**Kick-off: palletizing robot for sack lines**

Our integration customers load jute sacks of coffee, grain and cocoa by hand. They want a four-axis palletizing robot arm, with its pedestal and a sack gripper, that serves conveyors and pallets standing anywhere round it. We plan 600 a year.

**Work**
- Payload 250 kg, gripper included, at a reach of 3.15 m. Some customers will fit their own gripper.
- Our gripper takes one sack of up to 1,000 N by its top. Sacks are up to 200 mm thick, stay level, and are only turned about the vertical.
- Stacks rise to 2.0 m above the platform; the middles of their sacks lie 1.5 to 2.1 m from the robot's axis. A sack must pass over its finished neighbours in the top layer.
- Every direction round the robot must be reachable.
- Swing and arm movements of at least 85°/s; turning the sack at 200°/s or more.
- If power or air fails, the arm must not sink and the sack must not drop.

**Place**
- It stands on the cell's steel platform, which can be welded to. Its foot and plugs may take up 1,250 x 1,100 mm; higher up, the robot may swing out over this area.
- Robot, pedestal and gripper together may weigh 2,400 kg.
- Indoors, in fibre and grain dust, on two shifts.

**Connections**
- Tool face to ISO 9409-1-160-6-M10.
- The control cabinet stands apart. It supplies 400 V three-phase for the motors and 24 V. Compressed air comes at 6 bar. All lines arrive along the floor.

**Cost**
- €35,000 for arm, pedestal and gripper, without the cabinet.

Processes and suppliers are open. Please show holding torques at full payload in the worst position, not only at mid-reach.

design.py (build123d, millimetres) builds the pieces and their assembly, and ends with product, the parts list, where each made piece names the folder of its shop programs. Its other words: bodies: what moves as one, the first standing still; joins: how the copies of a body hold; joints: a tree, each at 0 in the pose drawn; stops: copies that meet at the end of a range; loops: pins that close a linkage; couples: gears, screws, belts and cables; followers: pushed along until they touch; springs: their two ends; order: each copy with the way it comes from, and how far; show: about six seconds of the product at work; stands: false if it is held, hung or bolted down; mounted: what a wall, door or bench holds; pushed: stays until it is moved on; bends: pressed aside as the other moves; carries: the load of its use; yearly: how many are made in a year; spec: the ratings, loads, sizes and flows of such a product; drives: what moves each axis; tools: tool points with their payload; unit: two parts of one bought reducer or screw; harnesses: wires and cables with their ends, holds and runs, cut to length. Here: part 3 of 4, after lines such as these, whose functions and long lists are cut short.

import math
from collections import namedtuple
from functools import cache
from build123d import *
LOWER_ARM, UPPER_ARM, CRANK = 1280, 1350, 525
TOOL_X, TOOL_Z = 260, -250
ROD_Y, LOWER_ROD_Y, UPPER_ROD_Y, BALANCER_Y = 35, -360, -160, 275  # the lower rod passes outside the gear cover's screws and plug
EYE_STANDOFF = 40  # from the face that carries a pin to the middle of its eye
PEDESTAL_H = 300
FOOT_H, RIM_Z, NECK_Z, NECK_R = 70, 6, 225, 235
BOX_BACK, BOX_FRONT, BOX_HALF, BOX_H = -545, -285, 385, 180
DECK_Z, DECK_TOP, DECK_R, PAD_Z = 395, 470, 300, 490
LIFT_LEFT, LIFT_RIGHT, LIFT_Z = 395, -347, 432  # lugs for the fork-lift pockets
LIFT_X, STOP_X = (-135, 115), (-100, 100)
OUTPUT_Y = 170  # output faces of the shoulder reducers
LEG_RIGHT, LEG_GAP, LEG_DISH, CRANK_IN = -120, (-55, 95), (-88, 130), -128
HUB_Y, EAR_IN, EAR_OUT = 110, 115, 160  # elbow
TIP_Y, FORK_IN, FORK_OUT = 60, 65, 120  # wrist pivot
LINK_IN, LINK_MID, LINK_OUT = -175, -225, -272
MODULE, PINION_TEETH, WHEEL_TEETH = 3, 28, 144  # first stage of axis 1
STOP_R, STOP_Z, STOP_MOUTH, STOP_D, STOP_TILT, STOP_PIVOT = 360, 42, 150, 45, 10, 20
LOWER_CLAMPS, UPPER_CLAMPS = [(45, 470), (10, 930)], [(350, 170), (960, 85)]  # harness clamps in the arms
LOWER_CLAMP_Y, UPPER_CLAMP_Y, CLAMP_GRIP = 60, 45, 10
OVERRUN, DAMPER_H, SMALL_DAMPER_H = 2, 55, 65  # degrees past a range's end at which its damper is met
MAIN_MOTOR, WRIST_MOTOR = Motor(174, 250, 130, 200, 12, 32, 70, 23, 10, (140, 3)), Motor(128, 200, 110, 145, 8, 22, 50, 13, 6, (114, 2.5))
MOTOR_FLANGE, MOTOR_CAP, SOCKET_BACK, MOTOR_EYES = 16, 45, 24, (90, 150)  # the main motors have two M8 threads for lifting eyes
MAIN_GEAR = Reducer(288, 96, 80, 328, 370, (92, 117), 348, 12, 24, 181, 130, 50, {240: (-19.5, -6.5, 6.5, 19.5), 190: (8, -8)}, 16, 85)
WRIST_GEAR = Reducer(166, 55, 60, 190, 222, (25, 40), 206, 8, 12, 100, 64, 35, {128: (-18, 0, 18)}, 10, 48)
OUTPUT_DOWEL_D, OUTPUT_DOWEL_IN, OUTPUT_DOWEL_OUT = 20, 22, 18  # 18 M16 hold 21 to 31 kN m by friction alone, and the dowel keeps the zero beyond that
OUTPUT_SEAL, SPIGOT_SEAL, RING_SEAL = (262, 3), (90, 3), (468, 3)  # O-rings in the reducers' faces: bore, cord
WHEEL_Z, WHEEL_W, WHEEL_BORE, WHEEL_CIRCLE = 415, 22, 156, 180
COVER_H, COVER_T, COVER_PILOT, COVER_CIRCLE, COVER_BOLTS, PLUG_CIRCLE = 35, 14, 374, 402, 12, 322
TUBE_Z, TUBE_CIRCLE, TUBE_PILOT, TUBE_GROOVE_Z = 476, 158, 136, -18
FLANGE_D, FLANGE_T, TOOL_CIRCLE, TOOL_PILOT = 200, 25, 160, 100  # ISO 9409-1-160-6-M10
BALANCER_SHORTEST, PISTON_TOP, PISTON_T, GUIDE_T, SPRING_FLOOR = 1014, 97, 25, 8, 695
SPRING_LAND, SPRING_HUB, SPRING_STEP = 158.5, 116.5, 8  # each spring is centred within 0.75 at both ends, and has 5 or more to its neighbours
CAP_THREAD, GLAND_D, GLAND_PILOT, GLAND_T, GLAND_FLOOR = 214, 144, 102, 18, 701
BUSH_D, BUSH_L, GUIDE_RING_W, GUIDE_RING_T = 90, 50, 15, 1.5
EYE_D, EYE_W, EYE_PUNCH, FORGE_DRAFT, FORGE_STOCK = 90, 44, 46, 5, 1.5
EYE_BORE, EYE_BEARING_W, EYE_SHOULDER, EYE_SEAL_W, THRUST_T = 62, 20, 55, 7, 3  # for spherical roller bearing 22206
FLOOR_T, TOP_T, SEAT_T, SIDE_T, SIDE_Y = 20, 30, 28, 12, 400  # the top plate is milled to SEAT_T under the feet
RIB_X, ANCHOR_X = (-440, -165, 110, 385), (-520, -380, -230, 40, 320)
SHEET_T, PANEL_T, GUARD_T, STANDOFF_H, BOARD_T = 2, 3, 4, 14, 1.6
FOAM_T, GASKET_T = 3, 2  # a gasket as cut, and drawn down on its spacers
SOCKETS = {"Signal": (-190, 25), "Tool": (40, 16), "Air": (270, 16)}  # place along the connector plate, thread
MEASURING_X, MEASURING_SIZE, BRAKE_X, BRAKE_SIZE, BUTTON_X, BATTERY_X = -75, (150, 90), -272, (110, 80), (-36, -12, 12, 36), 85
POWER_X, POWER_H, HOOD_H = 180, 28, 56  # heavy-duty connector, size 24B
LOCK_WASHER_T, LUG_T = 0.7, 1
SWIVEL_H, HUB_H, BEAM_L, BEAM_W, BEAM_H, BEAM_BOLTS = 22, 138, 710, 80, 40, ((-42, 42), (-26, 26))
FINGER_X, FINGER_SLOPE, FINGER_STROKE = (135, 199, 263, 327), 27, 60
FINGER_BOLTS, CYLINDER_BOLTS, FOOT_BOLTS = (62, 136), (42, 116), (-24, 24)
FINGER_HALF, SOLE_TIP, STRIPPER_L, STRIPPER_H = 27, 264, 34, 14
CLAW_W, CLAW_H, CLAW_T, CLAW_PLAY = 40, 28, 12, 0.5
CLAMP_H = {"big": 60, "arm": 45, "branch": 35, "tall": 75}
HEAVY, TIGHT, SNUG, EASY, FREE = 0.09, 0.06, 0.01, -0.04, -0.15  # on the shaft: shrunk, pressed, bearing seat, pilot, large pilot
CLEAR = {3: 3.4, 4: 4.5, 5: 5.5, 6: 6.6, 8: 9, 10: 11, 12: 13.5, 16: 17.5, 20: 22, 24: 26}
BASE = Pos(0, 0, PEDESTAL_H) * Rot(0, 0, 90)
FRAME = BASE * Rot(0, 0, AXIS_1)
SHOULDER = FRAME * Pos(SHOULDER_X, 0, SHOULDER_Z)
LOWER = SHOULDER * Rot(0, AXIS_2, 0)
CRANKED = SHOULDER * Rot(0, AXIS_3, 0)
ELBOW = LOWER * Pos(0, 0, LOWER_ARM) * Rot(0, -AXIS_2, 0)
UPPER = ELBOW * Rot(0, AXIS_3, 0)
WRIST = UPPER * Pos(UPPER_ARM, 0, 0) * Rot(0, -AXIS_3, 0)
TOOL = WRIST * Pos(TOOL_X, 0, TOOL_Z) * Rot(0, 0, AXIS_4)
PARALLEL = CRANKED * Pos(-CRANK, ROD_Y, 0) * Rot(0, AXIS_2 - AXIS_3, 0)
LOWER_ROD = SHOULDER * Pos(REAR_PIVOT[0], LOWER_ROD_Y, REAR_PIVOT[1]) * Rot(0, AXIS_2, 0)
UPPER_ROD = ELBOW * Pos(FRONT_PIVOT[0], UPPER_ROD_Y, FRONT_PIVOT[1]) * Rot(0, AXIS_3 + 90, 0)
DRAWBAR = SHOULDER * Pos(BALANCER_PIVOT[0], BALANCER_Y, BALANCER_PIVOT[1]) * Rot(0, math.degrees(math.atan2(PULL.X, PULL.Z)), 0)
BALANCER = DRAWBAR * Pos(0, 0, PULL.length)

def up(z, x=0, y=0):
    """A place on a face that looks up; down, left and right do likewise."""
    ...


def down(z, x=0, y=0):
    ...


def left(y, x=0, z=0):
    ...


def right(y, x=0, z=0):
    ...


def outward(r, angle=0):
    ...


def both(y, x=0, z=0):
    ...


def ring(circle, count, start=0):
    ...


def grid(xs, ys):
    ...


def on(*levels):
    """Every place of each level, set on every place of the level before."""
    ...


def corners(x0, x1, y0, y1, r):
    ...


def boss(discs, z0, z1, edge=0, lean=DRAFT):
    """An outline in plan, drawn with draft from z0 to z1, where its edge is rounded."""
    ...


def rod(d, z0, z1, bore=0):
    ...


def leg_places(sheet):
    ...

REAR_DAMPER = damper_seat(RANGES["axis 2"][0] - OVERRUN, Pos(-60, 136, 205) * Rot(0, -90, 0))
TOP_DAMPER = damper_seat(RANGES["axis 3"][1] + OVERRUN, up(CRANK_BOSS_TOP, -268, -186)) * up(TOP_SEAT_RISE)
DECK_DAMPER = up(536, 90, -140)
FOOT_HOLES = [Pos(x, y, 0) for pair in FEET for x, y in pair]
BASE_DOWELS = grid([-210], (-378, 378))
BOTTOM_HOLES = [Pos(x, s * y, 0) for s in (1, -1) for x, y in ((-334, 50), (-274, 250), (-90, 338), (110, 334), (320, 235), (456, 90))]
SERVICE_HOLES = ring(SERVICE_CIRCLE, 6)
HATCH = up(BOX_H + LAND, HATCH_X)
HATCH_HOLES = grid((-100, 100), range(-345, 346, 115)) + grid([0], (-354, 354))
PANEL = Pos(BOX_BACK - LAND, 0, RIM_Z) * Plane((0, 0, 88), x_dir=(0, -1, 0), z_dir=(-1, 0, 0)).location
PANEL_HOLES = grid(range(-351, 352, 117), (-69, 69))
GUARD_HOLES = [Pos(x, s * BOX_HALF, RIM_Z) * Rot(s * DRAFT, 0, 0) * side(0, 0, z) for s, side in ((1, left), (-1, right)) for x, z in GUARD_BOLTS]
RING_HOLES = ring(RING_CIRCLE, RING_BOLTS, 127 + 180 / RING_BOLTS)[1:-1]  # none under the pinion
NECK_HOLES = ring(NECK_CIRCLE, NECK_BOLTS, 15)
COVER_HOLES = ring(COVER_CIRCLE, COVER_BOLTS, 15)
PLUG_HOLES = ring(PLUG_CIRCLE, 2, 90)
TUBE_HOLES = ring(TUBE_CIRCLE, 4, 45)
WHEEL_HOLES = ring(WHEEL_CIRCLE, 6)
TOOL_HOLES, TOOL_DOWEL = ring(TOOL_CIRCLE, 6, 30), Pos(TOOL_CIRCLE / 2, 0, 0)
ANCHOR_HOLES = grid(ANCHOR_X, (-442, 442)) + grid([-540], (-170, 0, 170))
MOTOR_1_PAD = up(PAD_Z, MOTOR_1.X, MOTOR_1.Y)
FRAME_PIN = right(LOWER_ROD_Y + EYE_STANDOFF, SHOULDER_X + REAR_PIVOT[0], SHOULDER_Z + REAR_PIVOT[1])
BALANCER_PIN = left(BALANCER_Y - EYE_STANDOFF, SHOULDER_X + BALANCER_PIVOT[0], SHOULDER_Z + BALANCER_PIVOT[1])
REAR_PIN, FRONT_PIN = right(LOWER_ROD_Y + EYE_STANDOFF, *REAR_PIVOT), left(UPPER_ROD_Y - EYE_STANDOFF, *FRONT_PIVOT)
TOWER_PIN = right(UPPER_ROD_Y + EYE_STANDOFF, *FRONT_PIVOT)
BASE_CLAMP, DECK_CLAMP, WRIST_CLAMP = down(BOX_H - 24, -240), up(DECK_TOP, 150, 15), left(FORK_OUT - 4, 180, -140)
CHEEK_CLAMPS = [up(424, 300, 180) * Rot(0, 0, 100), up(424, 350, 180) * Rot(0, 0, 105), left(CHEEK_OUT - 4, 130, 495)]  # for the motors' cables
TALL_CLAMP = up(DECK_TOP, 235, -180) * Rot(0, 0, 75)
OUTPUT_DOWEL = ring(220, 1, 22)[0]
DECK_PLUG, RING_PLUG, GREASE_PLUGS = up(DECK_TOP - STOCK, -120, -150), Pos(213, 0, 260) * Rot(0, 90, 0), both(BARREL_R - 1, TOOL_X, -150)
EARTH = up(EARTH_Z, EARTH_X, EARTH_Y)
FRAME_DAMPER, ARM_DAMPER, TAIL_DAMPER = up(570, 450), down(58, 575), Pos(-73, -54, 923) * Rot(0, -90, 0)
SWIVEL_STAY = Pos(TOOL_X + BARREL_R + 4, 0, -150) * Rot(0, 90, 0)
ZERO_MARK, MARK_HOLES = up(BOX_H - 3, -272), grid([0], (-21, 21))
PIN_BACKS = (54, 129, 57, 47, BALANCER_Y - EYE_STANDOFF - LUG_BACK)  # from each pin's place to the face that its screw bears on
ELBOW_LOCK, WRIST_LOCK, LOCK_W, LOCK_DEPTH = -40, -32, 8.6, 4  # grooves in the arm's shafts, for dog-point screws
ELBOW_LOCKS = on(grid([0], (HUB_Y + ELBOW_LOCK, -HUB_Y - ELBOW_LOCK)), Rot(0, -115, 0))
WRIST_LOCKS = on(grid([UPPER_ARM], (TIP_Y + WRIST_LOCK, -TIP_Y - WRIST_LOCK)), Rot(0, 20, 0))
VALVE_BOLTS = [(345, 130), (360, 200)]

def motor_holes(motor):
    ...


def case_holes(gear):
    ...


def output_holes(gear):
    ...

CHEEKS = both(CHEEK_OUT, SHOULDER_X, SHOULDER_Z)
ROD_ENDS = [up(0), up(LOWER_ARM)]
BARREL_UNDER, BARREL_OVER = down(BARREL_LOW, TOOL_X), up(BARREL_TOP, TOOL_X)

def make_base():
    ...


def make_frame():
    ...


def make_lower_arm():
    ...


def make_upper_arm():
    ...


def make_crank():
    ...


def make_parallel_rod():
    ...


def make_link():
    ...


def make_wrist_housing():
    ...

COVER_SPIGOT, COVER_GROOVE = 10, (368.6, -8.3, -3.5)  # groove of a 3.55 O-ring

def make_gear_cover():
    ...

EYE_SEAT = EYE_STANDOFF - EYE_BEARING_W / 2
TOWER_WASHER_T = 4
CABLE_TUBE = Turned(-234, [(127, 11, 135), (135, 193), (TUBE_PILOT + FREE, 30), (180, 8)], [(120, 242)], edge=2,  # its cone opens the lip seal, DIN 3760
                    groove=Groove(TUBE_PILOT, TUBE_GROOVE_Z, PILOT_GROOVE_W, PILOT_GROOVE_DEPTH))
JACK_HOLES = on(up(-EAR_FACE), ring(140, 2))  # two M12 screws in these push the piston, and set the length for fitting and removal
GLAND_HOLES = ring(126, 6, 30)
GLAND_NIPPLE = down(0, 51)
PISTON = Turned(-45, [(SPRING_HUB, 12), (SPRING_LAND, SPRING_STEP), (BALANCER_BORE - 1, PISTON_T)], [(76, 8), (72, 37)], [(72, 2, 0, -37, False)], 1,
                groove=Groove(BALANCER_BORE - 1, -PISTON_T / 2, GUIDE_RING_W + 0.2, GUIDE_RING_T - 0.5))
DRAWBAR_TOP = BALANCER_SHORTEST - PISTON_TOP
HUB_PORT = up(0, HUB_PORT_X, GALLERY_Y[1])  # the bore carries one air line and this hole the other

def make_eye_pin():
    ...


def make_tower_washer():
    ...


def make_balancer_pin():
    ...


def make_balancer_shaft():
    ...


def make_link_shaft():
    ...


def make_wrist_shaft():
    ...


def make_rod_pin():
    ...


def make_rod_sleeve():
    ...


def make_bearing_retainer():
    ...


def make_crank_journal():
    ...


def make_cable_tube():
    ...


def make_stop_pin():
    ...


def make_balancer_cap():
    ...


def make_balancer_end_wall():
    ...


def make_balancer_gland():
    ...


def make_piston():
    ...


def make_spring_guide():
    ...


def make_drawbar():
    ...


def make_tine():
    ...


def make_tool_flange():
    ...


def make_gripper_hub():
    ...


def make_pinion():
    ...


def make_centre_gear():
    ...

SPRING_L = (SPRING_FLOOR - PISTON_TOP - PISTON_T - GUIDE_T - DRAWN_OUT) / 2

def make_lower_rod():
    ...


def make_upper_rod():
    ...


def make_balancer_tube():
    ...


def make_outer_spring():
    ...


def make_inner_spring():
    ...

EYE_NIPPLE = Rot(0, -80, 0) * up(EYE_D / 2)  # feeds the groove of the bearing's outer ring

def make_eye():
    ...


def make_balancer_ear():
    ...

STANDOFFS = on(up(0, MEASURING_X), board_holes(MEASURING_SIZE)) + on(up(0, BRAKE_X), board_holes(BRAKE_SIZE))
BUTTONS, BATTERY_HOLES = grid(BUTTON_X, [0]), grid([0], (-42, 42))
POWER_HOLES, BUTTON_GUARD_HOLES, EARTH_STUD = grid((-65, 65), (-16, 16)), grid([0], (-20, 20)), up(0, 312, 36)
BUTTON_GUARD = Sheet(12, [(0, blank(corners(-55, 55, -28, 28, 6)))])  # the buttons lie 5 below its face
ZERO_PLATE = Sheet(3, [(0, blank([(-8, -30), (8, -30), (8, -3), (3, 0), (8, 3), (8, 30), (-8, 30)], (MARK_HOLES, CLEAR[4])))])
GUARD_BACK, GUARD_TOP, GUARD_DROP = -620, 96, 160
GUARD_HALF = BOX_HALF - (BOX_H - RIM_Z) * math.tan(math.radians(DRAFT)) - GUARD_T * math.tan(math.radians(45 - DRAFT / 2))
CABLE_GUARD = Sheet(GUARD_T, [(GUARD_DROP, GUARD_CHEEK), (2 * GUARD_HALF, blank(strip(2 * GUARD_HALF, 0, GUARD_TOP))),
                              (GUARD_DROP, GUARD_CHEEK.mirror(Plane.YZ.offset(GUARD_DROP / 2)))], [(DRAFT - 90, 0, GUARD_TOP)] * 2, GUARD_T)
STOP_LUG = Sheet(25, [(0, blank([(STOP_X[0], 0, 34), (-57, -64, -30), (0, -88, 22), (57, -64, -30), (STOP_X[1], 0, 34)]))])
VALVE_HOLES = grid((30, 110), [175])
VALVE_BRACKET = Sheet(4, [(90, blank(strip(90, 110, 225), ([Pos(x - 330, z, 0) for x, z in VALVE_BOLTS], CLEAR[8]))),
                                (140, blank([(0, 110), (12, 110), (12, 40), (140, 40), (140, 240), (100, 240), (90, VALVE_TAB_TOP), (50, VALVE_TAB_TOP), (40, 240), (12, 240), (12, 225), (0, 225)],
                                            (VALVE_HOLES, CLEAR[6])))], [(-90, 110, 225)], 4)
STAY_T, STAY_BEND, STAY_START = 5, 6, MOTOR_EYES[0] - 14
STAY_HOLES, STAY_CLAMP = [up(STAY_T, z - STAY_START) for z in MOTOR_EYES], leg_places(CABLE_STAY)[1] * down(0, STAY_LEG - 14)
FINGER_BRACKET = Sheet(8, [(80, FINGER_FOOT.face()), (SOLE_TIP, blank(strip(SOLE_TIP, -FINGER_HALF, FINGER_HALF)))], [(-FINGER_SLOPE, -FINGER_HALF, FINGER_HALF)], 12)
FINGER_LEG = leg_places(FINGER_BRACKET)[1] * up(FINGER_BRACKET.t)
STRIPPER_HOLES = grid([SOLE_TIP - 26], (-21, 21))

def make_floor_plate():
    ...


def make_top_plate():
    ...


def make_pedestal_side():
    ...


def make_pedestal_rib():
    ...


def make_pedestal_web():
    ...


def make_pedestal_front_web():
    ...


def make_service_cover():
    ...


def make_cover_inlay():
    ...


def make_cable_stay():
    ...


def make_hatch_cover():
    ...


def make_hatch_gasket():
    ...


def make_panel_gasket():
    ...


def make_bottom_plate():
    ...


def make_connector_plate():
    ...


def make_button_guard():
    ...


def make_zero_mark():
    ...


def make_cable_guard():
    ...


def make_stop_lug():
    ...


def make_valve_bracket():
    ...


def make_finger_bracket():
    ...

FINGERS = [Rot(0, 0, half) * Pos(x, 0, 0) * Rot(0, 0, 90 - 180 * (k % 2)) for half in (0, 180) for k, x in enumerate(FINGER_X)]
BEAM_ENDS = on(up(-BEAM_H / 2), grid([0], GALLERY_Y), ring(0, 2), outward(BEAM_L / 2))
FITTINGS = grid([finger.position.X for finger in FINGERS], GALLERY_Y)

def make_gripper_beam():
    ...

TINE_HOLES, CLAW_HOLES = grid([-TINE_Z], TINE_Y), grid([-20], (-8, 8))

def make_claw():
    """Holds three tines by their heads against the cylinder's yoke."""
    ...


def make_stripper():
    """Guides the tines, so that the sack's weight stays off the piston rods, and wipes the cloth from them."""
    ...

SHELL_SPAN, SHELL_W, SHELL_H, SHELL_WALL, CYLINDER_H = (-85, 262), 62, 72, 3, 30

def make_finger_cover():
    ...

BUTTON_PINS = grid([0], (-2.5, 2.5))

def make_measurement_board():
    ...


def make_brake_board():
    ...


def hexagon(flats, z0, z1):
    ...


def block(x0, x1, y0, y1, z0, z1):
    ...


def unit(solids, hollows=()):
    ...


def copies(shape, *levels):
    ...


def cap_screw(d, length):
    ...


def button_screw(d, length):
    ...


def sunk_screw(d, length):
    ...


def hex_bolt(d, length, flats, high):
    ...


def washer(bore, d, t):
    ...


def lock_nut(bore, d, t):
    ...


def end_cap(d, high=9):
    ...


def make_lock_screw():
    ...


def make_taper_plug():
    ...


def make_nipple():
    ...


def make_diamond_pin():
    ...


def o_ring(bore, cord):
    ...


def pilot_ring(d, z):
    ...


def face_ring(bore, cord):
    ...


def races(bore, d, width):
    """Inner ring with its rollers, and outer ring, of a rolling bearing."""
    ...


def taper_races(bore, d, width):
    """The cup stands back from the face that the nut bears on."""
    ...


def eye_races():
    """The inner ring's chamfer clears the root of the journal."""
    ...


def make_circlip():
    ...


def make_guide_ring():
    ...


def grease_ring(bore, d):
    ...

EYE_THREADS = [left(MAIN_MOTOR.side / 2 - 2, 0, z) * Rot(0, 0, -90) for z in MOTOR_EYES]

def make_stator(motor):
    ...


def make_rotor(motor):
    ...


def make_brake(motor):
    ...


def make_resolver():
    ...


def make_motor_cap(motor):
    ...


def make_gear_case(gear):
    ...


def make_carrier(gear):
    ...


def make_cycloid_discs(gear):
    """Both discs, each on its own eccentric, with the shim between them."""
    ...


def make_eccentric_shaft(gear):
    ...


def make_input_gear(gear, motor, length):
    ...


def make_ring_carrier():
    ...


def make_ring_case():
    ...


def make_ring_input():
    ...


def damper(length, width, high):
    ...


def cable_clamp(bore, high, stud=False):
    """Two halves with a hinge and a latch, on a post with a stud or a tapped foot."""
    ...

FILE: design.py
def socket(thread):
    return unit([rod(thread, -22, 20), hexagon(thread + 7, 0, 5)], [rod(thread - 4, 8, 20, thread - 7), rod(thread - 4, -22, -10, thread - 7)])


LATCHES = on(ring(0, 2), grid((-36, 36), [21.5]))


def make_power_socket():
    lever = block(-6, 6, 0, 5, 8, POWER_H + 16) - block(-6, 6, 0, 3, 16, POWER_H + 12) - block(-6, 6, 0, 2.3, 16, POWER_H + 16)
    return unit([boss(corners(-70, 70, -21.5, 21.5, 4), 0, 4, lean=0), boss(corners(-58.5, 58.5, -21.5, 21.5, 4), 4, POWER_H, lean=0), *copies(lever, LATCHES)],
                [block(-52, 52, -17, 17, 0, POWER_H), *copies(rod(CLEAR[4], 0, 4), POWER_HOLES)])


def make_power_insert():
    return unit(block(-52, 52, -17, 17, -12, POWER_H - 10))


HOOD_GLAND = right(-48, 0, POWER_H + 26)


def make_power_plug():
    return unit([boss(corners(-58.5, 58.5, -21.5, 21.5, 8), POWER_H, POWER_H + HOOD_H, 5, lean=0), block(-52, 52, -17, 17, POWER_H - 10, POWER_H),
                 HOOD_GLAND * hexagon(40, -28, -14), HOOD_GLAND * rod(36, -14, 0), *copies(block(-3, 3, 0, 2.9, POWER_H + 6, POWER_H + 12), LATCHES)])


def make_earth_stud():
    return unit(rod(6, 0, 16))


def make_air_socket():
    return unit([rod(16, -22, 20), hexagon(23, 0, 5)], [rod(5, -22, 20)])


def socket_nut(thread):
    return unit(hexagon(thread + 7, 0, 6), [rod(thread, 0, 6)])


def make_button():
    return unit([rod(15, -STANDOFF_H, -PANEL_T), rod(12, -PANEL_T, 4), rod(9, 4, 7), *copies(rod(1.1, -STANDOFF_H - 3.5, -STANDOFF_H), BUTTON_PINS)])


def make_battery():
    return unit([block(-17, 17, -32, 32, 0, 36), block(-10, 10, -49, 49, 0, 10)], copies(rod(4, 0, 10), BATTERY_HOLES))


VALVE_AIR, VALVE_SOCKET, VALVE_OUTS = Pos(138, 160, -25) * Rot(0, 90, 0), Pos(138, 195, -50) * Rot(0, 90, 0), [right(128, x, -16) for x in (95, 45)]


def make_valve_block():
    coils = [block(x, x + 22, 150, 215, -95, -66) for x in (24, 50, 76, 102)]
    return unit([block(20, 128, 140, 220, -66, 0), *coils, *copies(rod(14, -12, 0), [VALVE_AIR, VALVE_SOCKET, *VALVE_OUTS])], copies(rod(6, -14, 0), VALVE_HOLES))


SWIVEL_PORTS = [Pos(TOOL_X, 0, TOOL_Z - SWIVEL_H / 2) * Rot(0, 0, angle) * up(22, 124) for angle in (20, -20)]


def make_swivel_rotor():
    return unit([rod(TOOL_PILOT + EASY, -SWIVEL_H - 5, 6), rod(190, -SWIVEL_H, 0), rod(198, -15, -7), TOOL_DOWEL * rod(10 + EASY, 0, 10)],
                [rod(8, -SWIVEL_H - 5, -10), HUB_PORT * rod(8, -SWIVEL_H, -10), HUB_PORT * rod(12, -SWIVEL_H, 1.6 - SWIVEL_H),
                 *copies(rod(CLEAR[10], -SWIVEL_H, 0), TOOL_HOLES)])


def make_swivel_ring():
    centre, stay = up(TOOL_Z, TOOL_X), SWIVEL_STAY.position
    return unit([centre * rod(220, 1 - SWIVEL_H, -1), block(stay.X - 20, stay.X + 6, -12, 12, TOOL_Z - 16, TOOL_Z - 6),
                 block(stay.X, stay.X + 6, -12, 12, TOOL_Z - 16, stay.Z + 12), *copies(rod(16, -30, 0) + block(-20, 0, -6, 6, -28, -16), SWIVEL_PORTS)],
                [centre * rod(190.1, -SWIVEL_H, 0), centre * rod(198.1, -15.1, -6.9), SWIVEL_STAY * rod(CLEAR[8], 0, 6)])


CYLINDER_SPAN, CYLINDER_PORTS = (30, 148), [Pos(18, y, CYLINDER_H / 2) * Rot(0, -90, 0) for y in (-13, 13)]
CYLINDER_RODS = [Pos(0, y, CYLINDER_H / 2) * Rot(0, 90, 0) for y in (-13, 13)]
YOKE_X = CYLINDER_SPAN[1] + FINGER_STROKE
CLAW_PLACE = outward(YOKE_X + 10)


def make_cylinder():
    return unit([block(*CYLINDER_SPAN, -FINGER_HALF, FINGER_HALF, 0, CYLINDER_H), *copies(rod(9, -12, 0), CYLINDER_PORTS)],
                copies(rod(8.1, CYLINDER_SPAN[0] + 8, YOKE_X), CYLINDER_RODS) + copies(rod(CLEAR[5], 0, CYLINDER_H), grid(CYLINDER_BOLTS, [0]))
                + copies(rod(5, CYLINDER_H - 10, CYLINDER_H), grid(FINGER_BOLTS, [0])))


def make_cylinder_rod():
    return unit([block(YOKE_X, YOKE_X + 10, -25, 25, 1, CYLINDER_H - 1), *copies(rod(8, YOKE_X - 108, YOKE_X), CYLINDER_RODS)], copies(rod(5, -10, 0), CLAW_PLACE, CLAW_HOLES))


def make_fitting():
    return unit([rod(5, -5, 0), hexagon(9, 0, 9), rod(9, 9, 18)], [rod(2.5, -5, 18)])


# ================================================================ where the pieces stand
PLATE = BASE * PANEL * up(GASKET_T)
PLATE_FACE, BOARDS = PLATE * up(PANEL_T), PLATE * down(PANEL_T - STANDOFF_H)
GUARD = BASE * Pos(GUARD_BACK, GUARD_HALF, BOX_H) * Rot(0, 0, -90) * leg_places(CABLE_GUARD)[1].inverse()
POSTS = BASE * up(FLOOR_T - PEDESTAL_H)
WEBS = on(POSTS, ring(0, 2), Pos(-105, -362, 0) * Rot(0, 0, 125) * Rot(90, 0, 0))
STOP = BASE * Pos(0, STOP_R, STOP_Z)
OUTPUTS = on(SHOULDER, both(OUTPUT_Y))
CARRIERS = [LOWER * left(OUTPUT_Y), CRANKED * right(-OUTPUT_Y)]
COVERS = on(FRAME, CHEEKS)
MOTORS = [FRAME * MOTOR_1_PAD * Rot(0, 0, -90), COVERS[0] * up(COVER_H), COVERS[1] * up(COVER_H) * Rot(0, 0, 180)]
ROTORS = [FRAME * MOTOR_1_PAD * Rot(0, 0, 127 + 180 / PINION_TEETH), *MOTORS[1:]]
WHEEL = FRAME * Rot(0, 0, 127)
MOTOR_4, OUTPUT_4, CARRIER_4 = WRIST * BARREL_OVER, WRIST * up(TOOL_Z + FLANGE_T, TOOL_X), TOOL * up(FLANGE_T)
ELBOW_SHAFTS, WRIST_SHAFTS = on(UPPER, both(HUB_Y)), on(UPPER, both(TIP_Y, UPPER_ARM))
LOCKS = on(UPPER, on(ELBOW_LOCKS, up(30 - LOCK_DEPTH)) + on(WRIST_LOCKS, up(22.5 - LOCK_DEPTH)))
TAPERS = on(ELBOW_SHAFTS[1], [down(85), up(118)]) + on(WRIST_SHAFTS, up(15))
FORKS = on(PARALLEL, ROD_ENDS, left(0))
# The six eyes: lower rod at frame and link, upper rod at link and wrist, balancer at frame and elbow
PINS = [FRAME * FRAME_PIN, ELBOW * REAR_PIN, ELBOW * FRONT_PIN, WRIST * TOWER_PIN, FRAME * BALANCER_PIN, ELBOW * left(BALANCER_Y - EYE_STANDOFF)]
PIN_WASHERS = [pin * down(-back) for pin, back in zip(PINS, PIN_BACKS)]
ABOUT, OVER = Rot(0, 0, 180), Rot(0, 180, 0)
EYES = [LOWER_ROD * ABOUT, LOWER_ROD * down(LOWER_ARM), UPPER_ROD, UPPER_ROD * down(UPPER_ARM), DRAWBAR, BALANCER * OVER]
GLAND = BALANCER * up(-GLAND_FLOOR - GLAND_T)
GUIDE = BALANCER * up(SPRING_L + GUIDE_T / 2 - SPRING_FLOOR)
SPRINGS = [BALANCER * up(-SPRING_FLOOR), GUIDE * up(GUIDE_T / 2)]
BIG_CLAMPS = [BASE * BASE_CLAMP, FRAME * DECK_CLAMP]
ARM_CLAMPS = [*(LOWER * right(LOWER_CLAMP_Y, x, z) * Rot(0, 0, 90) for x, z in LOWER_CLAMPS), UPPER * right(UPPER_CLAMP_Y, *UPPER_CLAMPS[0])]
CONDUIT_CLAMPS = [UPPER * right(UPPER_CLAMP_Y, *UPPER_CLAMPS[1]) * Rot(0, 0, -12), WRIST * WRIST_CLAMP]
STAYS = on(MOTORS[1:], EYE_THREADS[0], up(0, STAY_START - MOTOR_EYES[0]))

BRANCH_CLAMPS = [MOTORS[0] * EYE_THREADS[0], *on(STAYS, STAY_CLAMP), *on(FRAME, CHEEK_CLAMPS)]  # one at each main motor, then those at the left cheek
BOTTOM = BASE * up(RIM_Z - SHEET_T)
VALVES = WRIST * Pos(330, VALVE_BRACKET.t - FORK_IN - 8, 0) * Rot(90, 0, 0)
VALVE_PLATE = VALVES * leg_places(VALVE_BRACKET)[1]
HUB = TOOL * up(-SWIVEL_H)
BEAM = HUB * up(-HUB_H)
BRACKETS = on(BEAM, FINGERS, up(0, -35))
LEGS = on(BRACKETS, FINGER_LEG)
POWER, BRAKE_PANEL, STUD = PLATE_FACE * up(0, POWER_X), PLATE_FACE * up(0, BRAKE_X), PLATE_FACE * EARTH_STUD * down(0)
EARTH_SEATS = [BASE * EARTH, STUD * up(PANEL_T)]  # both are masked, and stay bare
SOCKET_PLACES = {name: PLATE_FACE * up(0, x) for name, (x, _) in SOCKETS.items()}

# Screws: standard, thread, length, places. Cap screws are class 12.9; every screw and stud but those for earth has a locking patch.
# The balancer's cap, ears and piston are drawn tight on their shoulders with locking compound.
SCREWS = {
    "Bottom screw": ("ISO7380", 6, 12, on(BASE, down(RIM_Z - SHEET_T), BOTTOM_HOLES)),
    "Hatch screw": ("ISO7380", 6, 12, on(BASE, HATCH, up(GASKET_T + SHEET_T), HATCH_HOLES)),
    "Panel screw": ("ISO7380", 6, 16, on(PLATE_FACE, PANEL_HOLES)),
    "Guard screw": ("ISO7380", 8, 16, on(BASE, GUARD_HOLES, up(GUARD_T))),
    "Earth screw": ("ISO7380", 6, 10, [BASE * EARTH * up(LOCK_WASHER_T + LUG_T)]),
    "Board screw": ("ISO4762", 3, 8, on(BOARDS, up(BOARD_T), STANDOFFS)),
    "Battery screw": ("ISO7380", 4, 12, on(PLATE_FACE, up(0, BATTERY_X), BATTERY_HOLES)),
    "Power screw": ("ISO4762", 4, 8, on(POWER, up(4), POWER_HOLES)),
    "Button guard screw": ("ISO7380", 4, 16, on(BRAKE_PANEL, up(BUTTON_GUARD.t), BUTTON_GUARD_HOLES)),
    "Mark screw": ("ISO7380", 4, 8, on(BASE, ZERO_MARK, up(ZERO_PLATE.t), MARK_HOLES)),
    "Pin screw": ("ISO4762", 12, 40, on(PIN_WASHERS[::2], up(5))),
    "Long pin screw": ("ISO4762", 12, 120, [PIN_WASHERS[1] * up(5)]),
    "Tower screw": ("ISO10642", 12, 35, [PIN_WASHERS[3] * up(TOWER_WASHER_T)]),
    "Clamp screw": ("ISO4762", 8, 20, on(ARM_CLAMPS + CONDUIT_CLAMPS[:1], down(-CLAMP_GRIP))),
    "Stripper screw": ("ISO7380", 5, 20, on(LEGS, up(STRIPPER_H), STRIPPER_HOLES)),
    "Neck screw": ("ISO4762", 16, 60, on(BASE, down(NECK_Z - 34), NECK_HOLES)),
    "Ring screw": ("ISO4762", 12, 50, on(FRAME, RING_HOLES, down(DECK_Z - 32))),
    "Centre gear screw": ("ISO7380", 8, 35, on(WHEEL, up(WHEEL_Z + WHEEL_W), WHEEL_HOLES)),
    "Tube screw": ("ISO7380", 6, 16, on(FRAME, up(TUBE_Z + 8), TUBE_HOLES)),
    "Lug screw": ("ISO4762", 16, 50, [FRAME * right(LIFT_RIGHT - STOP_LUG.t, x, LIFT_Z) for x in STOP_X]),
    "Case screw": ("ISO4762", 12, 40, on(OUTPUTS, up(MAIN_GEAR.seat[1]), case_holes(MAIN_GEAR))),
    "Output screw": ("ISO4762", 16, 120, on(CARRIERS, up(MAIN_GEAR.length), output_holes(MAIN_GEAR))),
    "Cover screw": ("ISO4762", 10, 35, on(COVERS, up(COVER_T + 2), COVER_HOLES)),
    "Cable stay screw": ("ISO7380", 8, 16, on(STAYS, STAY_HOLES)),
    "Gland screw": ("ISO7380", 6, 30, on(GLAND, GLAND_HOLES, down(0))),
    "Motor screw": ("ISO4762", 12, 35, on(MOTORS, up(MOTOR_FLANGE), motor_holes(MAIN_MOTOR))),
    "Pinion screw": ("ISO7380", 8, 20, [MOTORS[0] * down(-MAIN_MOTOR.reach - 4), *on(MOTORS[1:], down(-MAIN_MOTOR.reach - 8)), MOTOR_4 * down(-WRIST_MOTOR.reach - 8)]),
    "Rod screw": ("ISO4762", 16, 45, on(FORKS, up(46.5))),
    "Wrist case screw": ("ISO4762", 8, 30, on(OUTPUT_4, down(WRIST_GEAR.seat[0]), case_holes(WRIST_GEAR))),
    "Wrist motor screw": ("ISO4762", 8, 30, on(MOTOR_4, up(MOTOR_FLANGE), motor_holes(WRIST_MOTOR))),
    "Flange screw": ("ISO4762", 10, 30, on(TOOL, output_holes(WRIST_GEAR), down(11))),
    "Bracket screw": ("ISO7380", 8, 16, [WRIST * left(VALVE_BRACKET.t - FORK_IN - 8, x, z) for x, z in VALVE_BOLTS]),
    "Valve screw": ("ISO7380", 6, 12, on(VALVE_PLATE, up(VALVE_BRACKET.t), VALVE_HOLES)),
    "Stay screw": ("ISO4762", 8, 20, [WRIST * SWIVEL_STAY * up(6)]),
    "Hub screw": ("ISO4762", 10, 90, on(HUB, TOOL_HOLES, down(-48))),
    "Beam screw": ("ISO4762", 10, 60, on(BEAM, grid(*BEAM_BOLTS), down(-BEAM_H))),
    "Foot screw": ("ISO7380", 8, 25, on(BEAM, FINGERS, grid(FOOT_BOLTS, [0]), up(FINGER_BRACKET.t))),
    "Claw screw": ("ISO7380", 5, 20, on(LEGS, CLAW_PLACE, CLAW_HOLES, up(CLAW_T))),
    "Cylinder screw": ("ISO4762", 5, 35, on(LEGS, grid(CYLINDER_BOLTS, [0]), up(CYLINDER_H))),
    "Finger screw": ("ISO4762", 5, 10, on(LEGS, grid(FINGER_BOLTS, [0]), up(CYLINDER_H + SHELL_WALL))),
}


def screws(name):
    standard, d, length, places = SCREWS[name]
    return copies({"ISO4762": cap_screw, "ISO7380": button_screw, "ISO10642": sunk_screw}[standard](d, length), places)


if __name__ == "__main__":
    crank_bearing, elbow_bearing, taper_bearing = races(100, 150, 24), taper_races(65, 100, 23), taper_races(50, 80, 20)
    rod_bearing, eye_bearing = races(40, 80, 23), eye_races()
    assembly = Compound(children=[
        POSTS * up(-FLOOR_T) * make_floor_plate(),  # Floor plate-1
        WEBS[0] * make_pedestal_web(),  # Pedestal web-1
        WEBS[1] * make_pedestal_front_web(),  # Pedestal front web-1
        *copies(make_pedestal_side(), POSTS, [right(SIDE_Y + SIDE_T), right(-SIDE_Y)]),  # Pedestal side
        *copies(make_pedestal_rib(), POSTS, grid(RIB_X, (SIDE_Y + SIDE_T, -SIDE_Y - SIDE_T - 25)), Plane.YZ.location),  # Pedestal rib
        BASE * up(-SEAT_T) * make_top_plate(),  # Top plate-1
        *copies(unit(rod(20, 0, 45)), POSTS, up(-FLOOR_T), ANCHOR_HOLES),  # Anchor stud
        *copies(washer(21, 37, 3), POSTS, ANCHOR_HOLES),  # Anchor washer
        *copies(unit(hexagon(30, 0, 18), [rod(20, 0, 18)]), POSTS, up(3), ANCHOR_HOLES),  # Anchor nut
        BASE * up(-16) * BASE_DOWELS[0] * unit(rod(16, 0, 32)),  # Base dowel-1
        BASE * up(-16) * BASE_DOWELS[1] * make_diamond_pin(),  # Diamond pin-1
        BASE * make_base(),  # Base-1
        *copies(washer(25, 44, 4), BASE, up(FOOT_H - 2), FOOT_HOLES),  # Base washer
        *copies(hex_bolt(24, 100, 36, 15), BASE, up(FOOT_H + 2), FOOT_HOLES),  # Base bolt
        BOTTOM * make_bottom_plate(),  # Bottom plate-1
        *copies(unit(rod(6, 0, 12)), BOTTOM, SERVICE_HOLES, down(SHEET_T)),  # Service stud
        BOTTOM * up(-SHEET_T) * make_service_cover(),  # Service cover-1
        BOTTOM * make_cover_inlay(),  # Cover inlay-1
        *copies(unit(hexagon(10, 0, 5.2), [rod(6, 0, 5.2)]), BOTTOM, SERVICE_HOLES, down(-SHEET_T)),  # Service nut
        BASE * HATCH * make_hatch_gasket(),  # Hatch gasket-1
        *copies(washer(6.4, 10, GASKET_T), BASE, on(HATCH, HATCH_HOLES) + on(PANEL, PANEL_HOLES)),  # Gasket spacer
        BASE * HATCH * up(GASKET_T) * make_hatch_cover(),  # Hatch cover-1
        BASE * PANEL * make_panel_gasket(),  # Panel gasket-1
        PLATE * make_connector_plate(),  # Connector plate-1
        GUARD * make_cable_guard(),  # Cable guard-1
        *copies(washer(3, 4.2, STANDOFF_H), PLATE_FACE, down(0), STANDOFFS),  # Standoff
        BOARDS * up(0, MEASURING_X) * make_measurement_board(),  # Measurement board-1
        BOARDS * up(0, BRAKE_X) * make_brake_board(),  # Brake board-1
        *copies(make_button(), BRAKE_PANEL, BUTTONS),  # Brake button
        PLATE * down(0, BATTERY_X) * make_battery(),  # Battery-1
        *copies(unit(hexagon(14, 0, 3), [rod(12, 0, 3)]), BRAKE_PANEL, BUTTONS),  # Button nut
        BRAKE_PANEL * make_button_guard(),  # Button guard-1
        STUD * make_earth_stud(),  # Earth stud-1
        *copies(washer(6.4, 11, LOCK_WASHER_T), EARTH_SEATS),  # Earth washer
        EARTH_SEATS[1] * up(LOCK_WASHER_T + LUG_T) * unit(hexagon(10, 0, 5.2), [rod(6, 0, 5.2)]),  # Earth nut-1
        BASE * ZERO_MARK * make_zero_mark(),  # Zero mark-1
        POWER * make_power_socket(),  # Power socket-1
        POWER * make_power_insert(),  # Power insert-1
        POWER * make_power_plug(),  # Power plug-1
        SOCKET_PLACES["Signal"] * socket(25),  # Signal socket-1
        SOCKET_PLACES["Tool"] * socket(16),  # Tool socket-1
        SOCKET_PLACES["Air"] * make_air_socket(),  # Air socket-1
        SOCKET_PLACES["Signal"] * down(-PANEL_T) * socket_nut(25),  # Signal socket nut-1
        SOCKET_PLACES["Tool"] * down(-PANEL_T) * socket_nut(16),  # Tool socket nut-1
        SOCKET_PLACES["Air"] * down(-PANEL_T) * socket_nut(16),  # Air socket nut-1
        STOP * make_stop_pin(),  # Stop pin-1
        STOP * left(-41) * unit(rod(STOP_PIVOT, 0, 100), [rod(10, 82, 100)]),  # Stop pivot-1
        *copies(unit(block(STOP_D / 2, 39.8, -18, 18, 14, 34)), STOP, ring(0, 2)),  # Stop pad
        BASE * make_ring_carrier(),  # Axis 1 carrier-1
        FRAME * make_ring_case(),  # Axis 1 case-1
        FRAME * down(DECK_Z) * face_ring(*RING_SEAL),  # Deck O-ring-1
        WHEEL * make_ring_input(),  # Axis 1 input-1
        BASE * up(258) * washer(135, 160, 12),  # Tube seal-1
        WHEEL * up(WHEEL_Z) * make_centre_gear(),  # Centre gear-1
        ROTORS[0] * up(-MAIN_MOTOR.shoulder - 55) * make_pinion(),  # Pinion-1
        MOTORS[0] * down(-MAIN_MOTOR.reach - 1) * washer(8.4, 40, 3),  # Pinion washer-1
        FRAME * make_frame(),  # Frame-1
        FRAME * up(TUBE_Z) * make_cable_tube(),  # Cable tube-1
        FRAME * up(TUBE_Z + CABLE_TUBE.start + 4) * washer(40, 120, 20),  # Dust brush-1
        FRAME * pilot_ring(TUBE_PILOT, TUBE_Z + TUBE_GROOVE_Z),  # Tube O-ring-1
        FRAME * right(LIFT_RIGHT, 0, LIFT_Z) * make_stop_lug(),  # Stop lug-1
        *copies(make_gear_case(MAIN_GEAR), OUTPUTS),  # Gear case
        *copies(make_carrier(MAIN_GEAR), CARRIERS),  # Gear carrier
        *copies(pilot_ring(MAIN_GEAR.pilot, MAIN_GEAR.groove), OUTPUTS),  # Case O-ring
        *copies(face_ring(*OUTPUT_SEAL), CARRIERS),  # Output O-ring
        *copies(face_ring(*SPIGOT_SEAL), CARRIERS),  # Spigot O-ring
        *copies(unit(rod(OUTPUT_DOWEL_D, -OUTPUT_DOWEL_IN, OUTPUT_DOWEL_OUT), [rod(10, 0, OUTPUT_DOWEL_OUT)]), CARRIERS, OUTPUT_DOWEL),  # Output dowel
        *copies(make_cycloid_discs(MAIN_GEAR), CARRIERS),  # Cycloid discs
        *copies(make_eccentric_shaft(MAIN_GEAR), CARRIERS, ring(MAIN_GEAR.cranks, 3)),  # Eccentric shaft
        *copies(make_input_gear(MAIN_GEAR, MAIN_MOTOR, 55), MOTORS[1:]),  # Input gear
        *copies(make_gear_cover(), COVERS),  # Gear cover
        *copies(washer(10.5, 20, 2), COVERS, up(COVER_T), COVER_HOLES),  # Cover washer
        *copies(o_ring(COVER_GROOVE[0], 3.55), COVERS, up(sum(COVER_GROOVE[1:]) / 2)),  # Cover O-ring
        *copies(hex_bolt(20, 12, 27, 10), on(COVERS, up(COVER_T), PLUG_HOLES)[::3] + [BASE * RING_PLUG]),  # Drain plug
        *copies(hex_bolt(20, 12, 27, 10), on(COVERS, up(COVER_T), PLUG_HOLES)[1:3] + [FRAME * DECK_PLUG]),  # Fill plug
        *copies(make_stator(MAIN_MOTOR), MOTORS),  # Motor stator
        *copies(face_ring(*MAIN_MOTOR.seal), MOTORS),  # Motor O-ring
        *copies(make_rotor(MAIN_MOTOR), ROTORS),  # Motor rotor
        *copies(make_brake(MAIN_MOTOR), MOTORS),  # Motor brake
        *copies(make_resolver(), MOTORS, up(MAIN_MOTOR.length - MOTOR_CAP)),  # Motor resolver
        *copies(make_motor_cap(MAIN_MOTOR), MOTORS),  # Motor cap
        LOWER * make_lower_arm(),  # Lower arm-1
        CRANKED * make_crank(),  # Crank-1
        CRANKED * left(CRANK_IN + 2) * make_crank_journal(),  # Crank journal-1
        CRANKED * left(LEG_RIGHT) * crank_bearing[0],  # Crank bearing inner-1
        CRANKED * left(LEG_RIGHT) * crank_bearing[1],  # Crank bearing outer-1
        UPPER * make_upper_arm(),  # Upper arm-1
        ELBOW_SHAFTS[0] * make_balancer_shaft(),  # Balancer shaft-1
        ELBOW_SHAFTS[1] * make_link_shaft(),  # Link shaft-1
        *copies(washer(72, 90, 10), ELBOW_SHAFTS, up(9)),  # Elbow seal
        *copies(elbow_bearing[0], ELBOW_SHAFTS, up(22)),  # Elbow bearing inner
        *copies(elbow_bearing[1], ELBOW_SHAFTS, up(22)),  # Elbow bearing outer
        *copies(grease_ring(65, 96), ELBOW_SHAFTS, up(45)),  # Elbow grease ring
        *copies(lock_nut(65, 85, 12), ELBOW_SHAFTS, up(45.5)),  # Elbow nut
        PARALLEL * make_parallel_rod(),  # Parallel rod-1
        *copies(rod_bearing[0], FORKS, up(-11.5)),  # Rod bearing inner
        *copies(rod_bearing[1], FORKS, up(-11.5)),  # Rod bearing outer
        *copies(make_bearing_retainer(), FORKS),  # Bearing retainer
        *copies(make_rod_pin(), FORKS),  # Rod pin
        *copies(make_rod_sleeve(), FORKS),  # Rod sleeve
        *copies(washer(50, 72, 8), FORKS, [up(-26), up(18)]),  # Shaft seal
        *copies(washer(56, 72, 8), WRIST_SHAFTS, up(5.5)),  # Wrist seal
        WRIST_SHAFTS[1] * up(14) * washer(50.1, 62, 1),  # Wrist shim-1
        *copies(make_lock_screw(), LOCKS),  # Lock screw
        ELBOW * make_link(),  # Link-1
        WRIST * make_wrist_housing(),  # Wrist housing-1
        *copies(make_wrist_shaft(), WRIST_SHAFTS),  # Wrist shaft
        *copies(taper_bearing[0], TAPERS),  # Taper bearing inner
        *copies(taper_bearing[1], TAPERS),  # Taper bearing outer
        TAPERS[0] * up(20) * grease_ring(50, 77),  # Link grease ring-1
        *copies(lock_nut(50, 70, 11), TAPERS[1:], up(20)),  # Pivot nut
        *copies(end_cap(80 + HEAVY), [ELBOW * right(LINK_OUT)] + on(WRIST, both(FORK_OUT))),  # End cap
        LOWER_ROD * make_lower_rod(),  # Lower rod-1
        UPPER_ROD * make_upper_rod(),  # Upper rod-1
        *copies(make_eye(), EYES[:4]),  # Eye
        *copies(make_balancer_ear(), EYES[4:]),  # Balancer ear
        *copies(make_nipple(), on(EYES, EYE_NIPPLE) + [GLAND * GLAND_NIPPLE]),  # Grease nipple
        *copies(make_eye_pin(), PINS[:4]),  # Eye pin
        PINS[4] * make_balancer_pin(),  # Balancer pin-1
        *copies(washer(13, 35, 5), PIN_WASHERS[:3] + PIN_WASHERS[4:]),  # Pin washer
        PIN_WASHERS[3] * make_tower_washer(),  # Tower washer-1
        *copies(eye_bearing[0], PINS, up(EYE_SEAT)),  # Eye bearing inner
        *copies(eye_bearing[1], PINS, up(EYE_SEAT)),  # Eye bearing outer
        *copies(make_circlip(), PINS, up(EYE_SEAT + EYE_BEARING_W)),  # Eye circlip
        *copies(washer(30.2, 38, THRUST_T), PINS, up(EYE_SEAT + EYE_BEARING_W)),  # Support washer
        *copies(washer(45, EYE_BORE, EYE_SEAL_W), PINS, up(EYE_STANDOFF - EYE_W / 2)),  # Eye seal
        *copies(lock_nut(30, 45, 7), PINS, up(EYE_SEAT + EYE_BEARING_W + THRUST_T)),  # Eye nut
        *copies(end_cap(EYE_BORE + HEAVY, 8), PINS, up(EYE_STANDOFF + EYE_W / 2 + 2)),  # Eye cap
        *copies(hex_bolt(12, 10, 17, 5), BALANCER, JACK_HOLES),  # Jack plug
        BALANCER * make_balancer_tube(),  # Balancer tube-1
        BALANCER * make_balancer_cap(),  # Balancer cap-1
        BALANCER * make_balancer_end_wall(),  # Balancer end wall-1
        GLAND * make_balancer_gland(),  # Balancer gland-1
        GLAND * washer(79.6, BUSH_D, 7),  # Wiper-1
        *copies(washer(80.2, BUSH_D + HEAVY, BUSH_L), [GLAND * up(15), GUIDE * up(-BUSH_L / 2)]),  # Balancer bush
        GUIDE * make_spring_guide(),  # Spring guide-1
        *copies(make_outer_spring(), SPRINGS),  # Outer spring
        *copies(make_inner_spring(), SPRINGS, up(SPRING_STEP)),  # Inner spring
        DRAWBAR * make_drawbar(),  # Drawbar-1
        DRAWBAR * up(DRAWBAR_TOP + PISTON.groove.middle) * make_guide_ring(),  # Guide ring-1
        DRAWBAR * up(DRAWBAR_TOP) * make_piston(),  # Piston-1
        OUTPUT_4 * make_gear_case(WRIST_GEAR),  # Wrist gear case-1
        OUTPUT_4 * pilot_ring(WRIST_GEAR.pilot, WRIST_GEAR.groove),  # Wrist case O-ring-1
        *copies(make_taper_plug(), WRIST, GREASE_PLUGS),  # Grease plug
        CARRIER_4 * make_carrier(WRIST_GEAR),  # Wrist gear carrier-1
        CARRIER_4 * make_cycloid_discs(WRIST_GEAR),  # Wrist cycloid discs-1
        *copies(make_eccentric_shaft(WRIST_GEAR), CARRIER_4, ring(WRIST_GEAR.cranks, 3)),  # Wrist eccentric shaft
        MOTOR_4 * make_input_gear(WRIST_GEAR, WRIST_MOTOR, 51),  # Wrist input gear-1
        MOTOR_4 * make_stator(WRIST_MOTOR),  # Wrist motor stator-1
        MOTOR_4 * face_ring(*WRIST_MOTOR.seal),  # Wrist motor O-ring-1
        MOTOR_4 * make_rotor(WRIST_MOTOR),  # Wrist motor rotor-1
        MOTOR_4 * make_brake(WRIST_MOTOR),  # Wrist motor brake-1
        MOTOR_4 * up(WRIST_MOTOR.length - MOTOR_CAP) * make_resolver(),  # Wrist motor resolver-1
        MOTOR_4 * make_motor_cap(WRIST_MOTOR),  # Wrist motor cap-1
        TOOL * make_tool_flange(),  # Tool flange-1
        *copies(damper(80, 110, DAMPER_H), [FRAME * FRAME_DAMPER, UPPER * ARM_DAMPER, FRAME * DECK_DAMPER * Rot(0, 0, 90)]),  # Damper
        LOWER * TAIL_DAMPER * damper(54, 54, SMALL_DAMPER_H),  # Tail damper-1
        *copies(damper(54, 54, SMALL_DAMPER_H), FRAME, [REAR_DAMPER, TOP_DAMPER]),  # Cheek damper
        *copies(cable_clamp(34, CLAMP_H["big"], stud=True), BIG_CLAMPS),  # Trunk clamp
        *copies(cable_clamp(18, CLAMP_H["arm"]), ARM_CLAMPS),  # Arm clamp
        *copies(cable_clamp(18, CLAMP_H["branch"], stud=True), BRANCH_CLAMPS),  # Branch clamp
        FRAME * TALL_CLAMP * cable_clamp(18, CLAMP_H["tall"], stud=True),  # Tall clamp-1
        *copies(make_cable_stay(), STAYS),  # Cable stay
        *copies(cable_clamp(38.5, CLAMP_H["arm"]), CONDUIT_CLAMPS),  # Conduit clamp
        CONDUIT_CLAMPS[1] * up(8) * unit(rod(8, -20, 0)),  # Clamp stud-1
        VALVES * make_valve_bracket(),  # Valve bracket-1
        VALVE_PLATE * make_valve_block(),  # Valve block-1
        TOOL * make_swivel_rotor(),  # Swivel rotor-1
        WRIST * make_swivel_ring(),  # Swivel ring-1
        HUB * make_gripper_hub(),  # Gripper hub-1
        HUB * up(-5.8) * o_ring(96, 2),  # Swivel O-ring-1
        BEAM * up(0.8) * o_ring(72, 2),  # Beam O-ring-1
        *copies(o_ring(8, 2), [HUB, BEAM], HUB_PORT, up(0.8)),  # Port O-ring
        BEAM * make_gripper_beam(),  # Gripper beam-1
        *copies(make_taper_plug(), BEAM, BEAM_ENDS),  # Gallery plug
        *copies(make_fitting(), BEAM, FITTINGS),  # Air fitting
        *copies(make_finger_bracket(), BRACKETS),  # Finger bracket
        *copies(make_cylinder(), LEGS),  # Finger cylinder
        *copies(make_cylinder_rod(), LEGS),  # Finger rod
        *copies(make_claw(), LEGS, CLAW_PLACE),  # Claw
        *copies(make_tine(), LEGS, CLAW_PLACE, TINE_HOLES),  # Tine
        *copies(make_stripper(), LEGS),  # Stripper
        *copies(make_finger_cover(), LEGS),  # Finger cover
        *screws("Bottom screw"),  # Bottom screw
        *screws("Hatch screw"),  # Hatch screw
        *screws("Panel screw"),  # Panel screw
        *screws("Guard screw"),  # Guard screw
        *screws("Earth screw"),  # Earth screw
        *screws("Board screw"),  # Board screw
        *screws("Battery screw"),  # Battery screw
        *screws("Power screw"),  # Power screw
        *screws("Button guard screw"),  # Button guard screw
        *screws("Mark screw"),  # Mark screw
        *screws("Pin screw"),  # Pin screw
        *screws("Long pin screw"),  # Long pin screw
        *screws("Tower screw"),  # Tower screw
        *screws("Clamp screw"),  # Clamp screw
        *screws("Stripper screw"),  # Stripper screw
        *screws("Neck screw"),  # Neck screw
        *screws("Ring screw"),  # Ring screw
        *screws("Centre gear screw"),  # Centre gear screw
        *screws("Tube screw"),  # Tube screw
        *screws("Lug screw"),  # Lug screw
        *screws("Case screw"),  # Case screw
        *screws("Output screw"),  # Output screw
        *screws("Cover screw"),  # Cover screw
        *screws("Cable stay screw"),  # Cable stay screw
        *screws("Gland screw"),  # Gland screw
        *screws("Motor screw"),  # Motor screw
        *screws("Pinion screw"),  # Pinion screw
        *screws("Rod screw"),  # Rod screw
        *screws("Wrist case screw"),  # Wrist case screw
        *screws("Wrist motor screw"),  # Wrist motor screw
        *screws("Flange screw"),  # Flange screw
        *screws("Bracket screw"),  # Bracket screw
        *screws("Valve screw"),  # Valve screw
        *screws("Stay screw"),  # Stay screw
        *screws("Hub screw"),  # Hub screw
        *screws("Beam screw"),  # Beam screw
        *screws("Foot screw"),  # Foot screw
        *screws("Claw screw"),  # Claw screw
        *screws("Cylinder screw"),  # Cylinder screw
        *screws("Finger screw"),  # Finger screw
    ])


# ================================================================ bodies, joins and order of assembly
BODIES, JOINS = {"base": []}, []


def at(place, x=0, y=0, z=0):
    return [round(v, 3) for v in (place * Pos(x, y, z)).position]


def way(place, x=0, y=0, z=1):
    return [round(v, 6) for v in (place * Pos(x, y, z)).position - place.position]


def names(piece, count, batch=0):
    return [f"{piece}-{batch * count + k + 1}" for k in range(count)]


def put(body, what, place=None, travel=60, **joined):
    """One step: copies of that body come in along the place's z, and are joined to others, as in press="Frame-1"."""
    what = [what] if isinstance(what, str) else what
    if body:
        BODIES.setdefault(body, []).extend(what)
    for kind, others in joined.items():
        JOINS.extend([copy, other, kind] for copy in what for other in ([others] if isinstance(others, str) else others))
    if isinstance(place, list):
        return {"put": what, "path": place}
    return {"put": what, "from": way(place), "travel": travel} if place is not None else {"put": what}


def put_unit(parts, place=None, travel=60):
    """A bought unit, whose parts lie on several bodies."""
    for body, what in parts.items():
        BODIES.setdefault(body, []).extend(what)
    return put(None, [copy for what in parts.values() for copy in what], place, travel)


def screw_in(body, name, count=None, batch=0):
    _, _, length, places = SCREWS[name]
    count = count or len(places)
    return put(body, names(name, count, batch), places[batch * count], length + 5)


def bearing(name, k, inner, shaft, outer, housing, place, travel=100):
    JOINS.extend([[f"{name} inner-{k}", shaft, "press"], [f"{name} outer-{k}", housing, "press"]])
    return put_unit({inner: [f"{name} inner-{k}"], outer: [f"{name} outer-{k}"]}, place, travel)


def group(name, steps, place, travel=200):
    return [{"group": name, "steps": steps}, put(None, "@" + name, place, travel)]

def motor_steps(name, k, body, axis, pinion, place):
    fixed = [f"{name} {part}-{k}" for part in ("stator", "brake", "resolver", "cap")]
    steps = [put_unit({body: fixed, f"rotor {axis}": [f"{name} rotor-{k}"]}), put(body, f"{name} O-ring-{k}", place * UNDER, 80),
             put(f"rotor {axis}", pinion, place * UNDER, press=f"{name} rotor-{k}")]
    if axis == 1:
        steps.append(put("rotor 1", "Pinion washer-1", UNDER))
    steps.append(screw_in(f"rotor {axis}", "Pinion screw", 1, axis - 1))
    return [*group(f"motor {axis}", steps, place, 120), screw_in(body, f"{name} screw", 4, k - 1)]


def shoulder_steps(k, link):
    out = COVERS[k - 1]
    reducer = [put_unit({"frame": [f"Gear case-{k}"], link: [f"Gear carrier-{k}", f"Cycloid discs-{k}", *names("Eccentric shaft", 3, k - 1)]}),
               put("frame", f"Case O-ring-{k}", out * UNDER, 100), put(link, [f"Output O-ring-{k}", f"Spigot O-ring-{k}"], out * UNDER)]
    return [*group(f"reducer {k}", reducer, out, 180),
            screw_in("frame", "Case screw", MAIN_GEAR.count, k - 1), screw_in(link, "Output screw", len(output_holes(MAIN_GEAR)), k - 1),
            *group(f"cover {k}", [put("frame", f"Gear cover-{k}"), put("frame", f"Cover O-ring-{k}", out * UNDER, 20)], out, 60),
            put("frame", names("Cover washer", COVER_BOLTS, k - 1), out), screw_in("frame", "Cover screw", COVER_BOLTS, k - 1),
            put("frame", [f"Drain plug-{k}", f"Fill plug-{k}"], out),
            *motor_steps("Motor", k + 1, "frame", k + 1, f"Input gear-{k}", out),
            put("frame", f"Cable stay-{k}", STAYS[k - 1]), screw_in("frame", "Cable stay screw", 2, k - 1), put("frame", f"Branch clamp-{k + 1}", out)]


PIN_BODIES = ["frame", "link", "link", "wrist", "frame", "upper arm"]
EYE_BODIES = ["lower rod", "lower rod", "upper rod", "upper rod", "drawbar", "balancer"]
PIN_COPIES = [*names("Eye pin", 4), "Balancer pin-1", "Balancer shaft-1"]
WASHER_COPIES = [*names("Pin washer", 3), "Tower washer-1", "Pin washer-4"]
EYE_COPIES = names("Eye", 4) + names("Balancer ear", 2)


def pin_steps(k, casting, screw):
    body, back = PIN_BODIES[k - 1], PIN_WASHERS[k - 1]
    return [put(body, PIN_COPIES[k - 1], PINS[k - 1], 130, press=casting), put(body, WASHER_COPIES[k - 1], back), put(body, screw, back, 125)]


def eye_filling(k):
    pin, body, eye = PINS[k - 1], EYE_BODIES[k - 1], EYE_COPIES[k - 1]
    return [bearing("Eye bearing", k, PIN_BODIES[k - 1], PIN_COPIES[k - 1], body, eye, pin, 60), put(body, f"Eye circlip-{k}", pin, 30, snap=eye),
            put(body, f"Grease nipple-{k}", EYES[k - 1] * EYE_NIPPLE, 10), put(body, f"Eye seal-{k}", pin * UNDER, 30, press=eye)]


def eye_closing(k):
    return [*(put(PIN_BODIES[k - 1], copy, PINS[k - 1], 20) for copy in (f"Support washer-{k}", f"Eye nut-{k}")),
            put(EYE_BODIES[k - 1], f"Eye cap-{k}", PINS[k - 1], 20, press=EYE_COPIES[k - 1])]


def lock_steps(*which):
    return [put("upper arm", f"Lock screw-{k}", LOCKS[k - 1]) for k in which]


def rod_steps(body, tube_copy, k, place):
    steps = [put(body, tube_copy), put(body, f"Eye-{k}", place * UNDER, weld=tube_copy), put(body, f"Eye-{k + 1}", place, weld=tube_copy)]
    return group(body, steps + eye_filling(k) + eye_filling(k + 1), FROM_RIGHT, 100)


def fork_steps(k, body, fork):
    return [put(body, f"Rod pin-{k}", FROM_RIGHT, 100, press=fork), put(body, f"Rod sleeve-{k}", FROM_LEFT, 70), screw_in(body, "Rod screw", 1, k - 1)]


def finger_steps(k):
    leg, body = LEGS[k - 1], f"claw {k}"
    return [put("tool", names("Air fitting", 2, k - 1), BEAM, 20), put("tool", f"Finger bracket-{k}", BEAM, 30), screw_in("tool", "Foot screw", 2, k - 1),
            *group(body, [put_unit({"tool": [f"Finger cylinder-{k}"], body: [f"Finger rod-{k}"]}),
                          *group(f"tines {k}", [put(body, f"Claw-{k}"), put(body, names("Tine", 3, k - 1), leg * CLAW_PLACE * UNDER, 110)], leg * CLAW_PLACE, 70),
                          screw_in(body, "Claw screw", 2, k - 1)], leg * CLAW_PLACE, 160), screw_in("tool", "Cylinder screw", 2, k - 1),
            put("tool", f"Stripper-{k}", leg * CLAW_PLACE, 100), screw_in("tool", "Stripper screw", 2, k - 1)]


UNDER, FROM_LEFT, FROM_RIGHT = down(0), FRAME * left(0), FRAME * right(0)
WEB_COPIES = ["Pedestal web-1", "Pedestal front web-1"]
PEDESTAL_STEPS = [  # MAG fillet welds
    put("base", "Floor plate-1"), put("base", WEB_COPIES, BASE, weld="Floor plate-1"), put("base", names("Pedestal side", 2), BASE, weld="Floor plate-1"),
    *(put("base", names("Pedestal rib", 8)[k::2], BASE, 300, weld=["Floor plate-1", f"Pedestal side-{k + 1}"]) for k in (0, 1)),
    put("base", "Top plate-1", BASE, weld=names("Pedestal side", 2) + WEB_COPIES),
    put("base", ["Base dowel-1", "Diamond pin-1"], BASE, press="Top plate-1"),
]
ANCHORS = names("Anchor stud", len(ANCHOR_HOLES))
ANCHOR_STEPS = [
    put("base", ANCHORS), *group("pedestal", PEDESTAL_STEPS, BASE),
    *(put("base", names(piece, len(ANCHORS))[row], [[0, 0, 30], way(BASE, *out, 0)]) for piece in ("Anchor washer", "Anchor nut")
      for row, out in ((slice(0, 10, 2), (0, -120)), (slice(1, 10, 2), (0, 120)), (slice(10, None), (-120, 0)))),
]
COLUMN_STEPS = [
    put("frame", "Frame-1"),
    *group("axis 1 gear", [put_unit({"base": ["Axis 1 carrier-1"], "frame": ["Axis 1 case-1"], "centre gear": ["Axis 1 input-1"]}),
                           put("centre gear", "Centre gear-1", BASE),
                           screw_in("centre gear", "Centre gear screw"), put("frame", "Deck O-ring-1", BASE), put("base", "Drain plug-3", BASE * RING_PLUG)], UNDER),
    screw_in("frame", "Ring screw"),
    *group("base", [put("base", "Base-1"), put("base", "Trunk clamp-1", [[0, 0, -12], way(BASE, 140, 0, 0), [0, 0, -200]]),
                    put("base", names("Stop pad", 2), BASE, 110, glue="Base-1"), put("stop pin", "Stop pin-1", BASE, 150),
                    put("base", "Stop pivot-1", STOP * left(0), 120, press="Base-1"), put("base", "Earth washer-1", BASE), screw_in("base", "Earth screw"),
                    put("base", "Zero mark-1", BASE), screw_in("base", "Mark screw")], UNDER),
    screw_in("base", "Neck screw"),
]
FRAME_STEPS = [
    put("frame", "Stop lug-1", FROM_RIGHT), screw_in("frame", "Lug screw"),
    *group("cable tube", [put("frame", "Cable tube-1"), put("frame", "Tube O-ring-1", UNDER, 220)], FRAME, 260),
    screw_in("frame", "Tube screw"), put("base", "Tube seal-1", UNDER, 280, press="Axis 1 carrier-1"),  # from below, in sight, over the tube's cone
    put("frame", ["Trunk clamp-2", "Damper-1", "Damper-3", "Fill plug-3"], FRAME, 30),
    put("frame", ["Branch clamp-4", "Branch clamp-5", "Tall clamp-1"], [[0, 0, 200], way(FRAME, 450, 0, 0)]), put("frame", "Branch clamp-6", FROM_LEFT),
    *pin_steps(1, "Frame-1", "Pin screw-1"), *pin_steps(5, "Frame-1", "Pin screw-3"),
    *motor_steps("Motor", 1, "frame", 1, "Pinion-1", FRAME), put("frame", "Branch clamp-1", BRANCH_CLAMPS[0], 15),
]
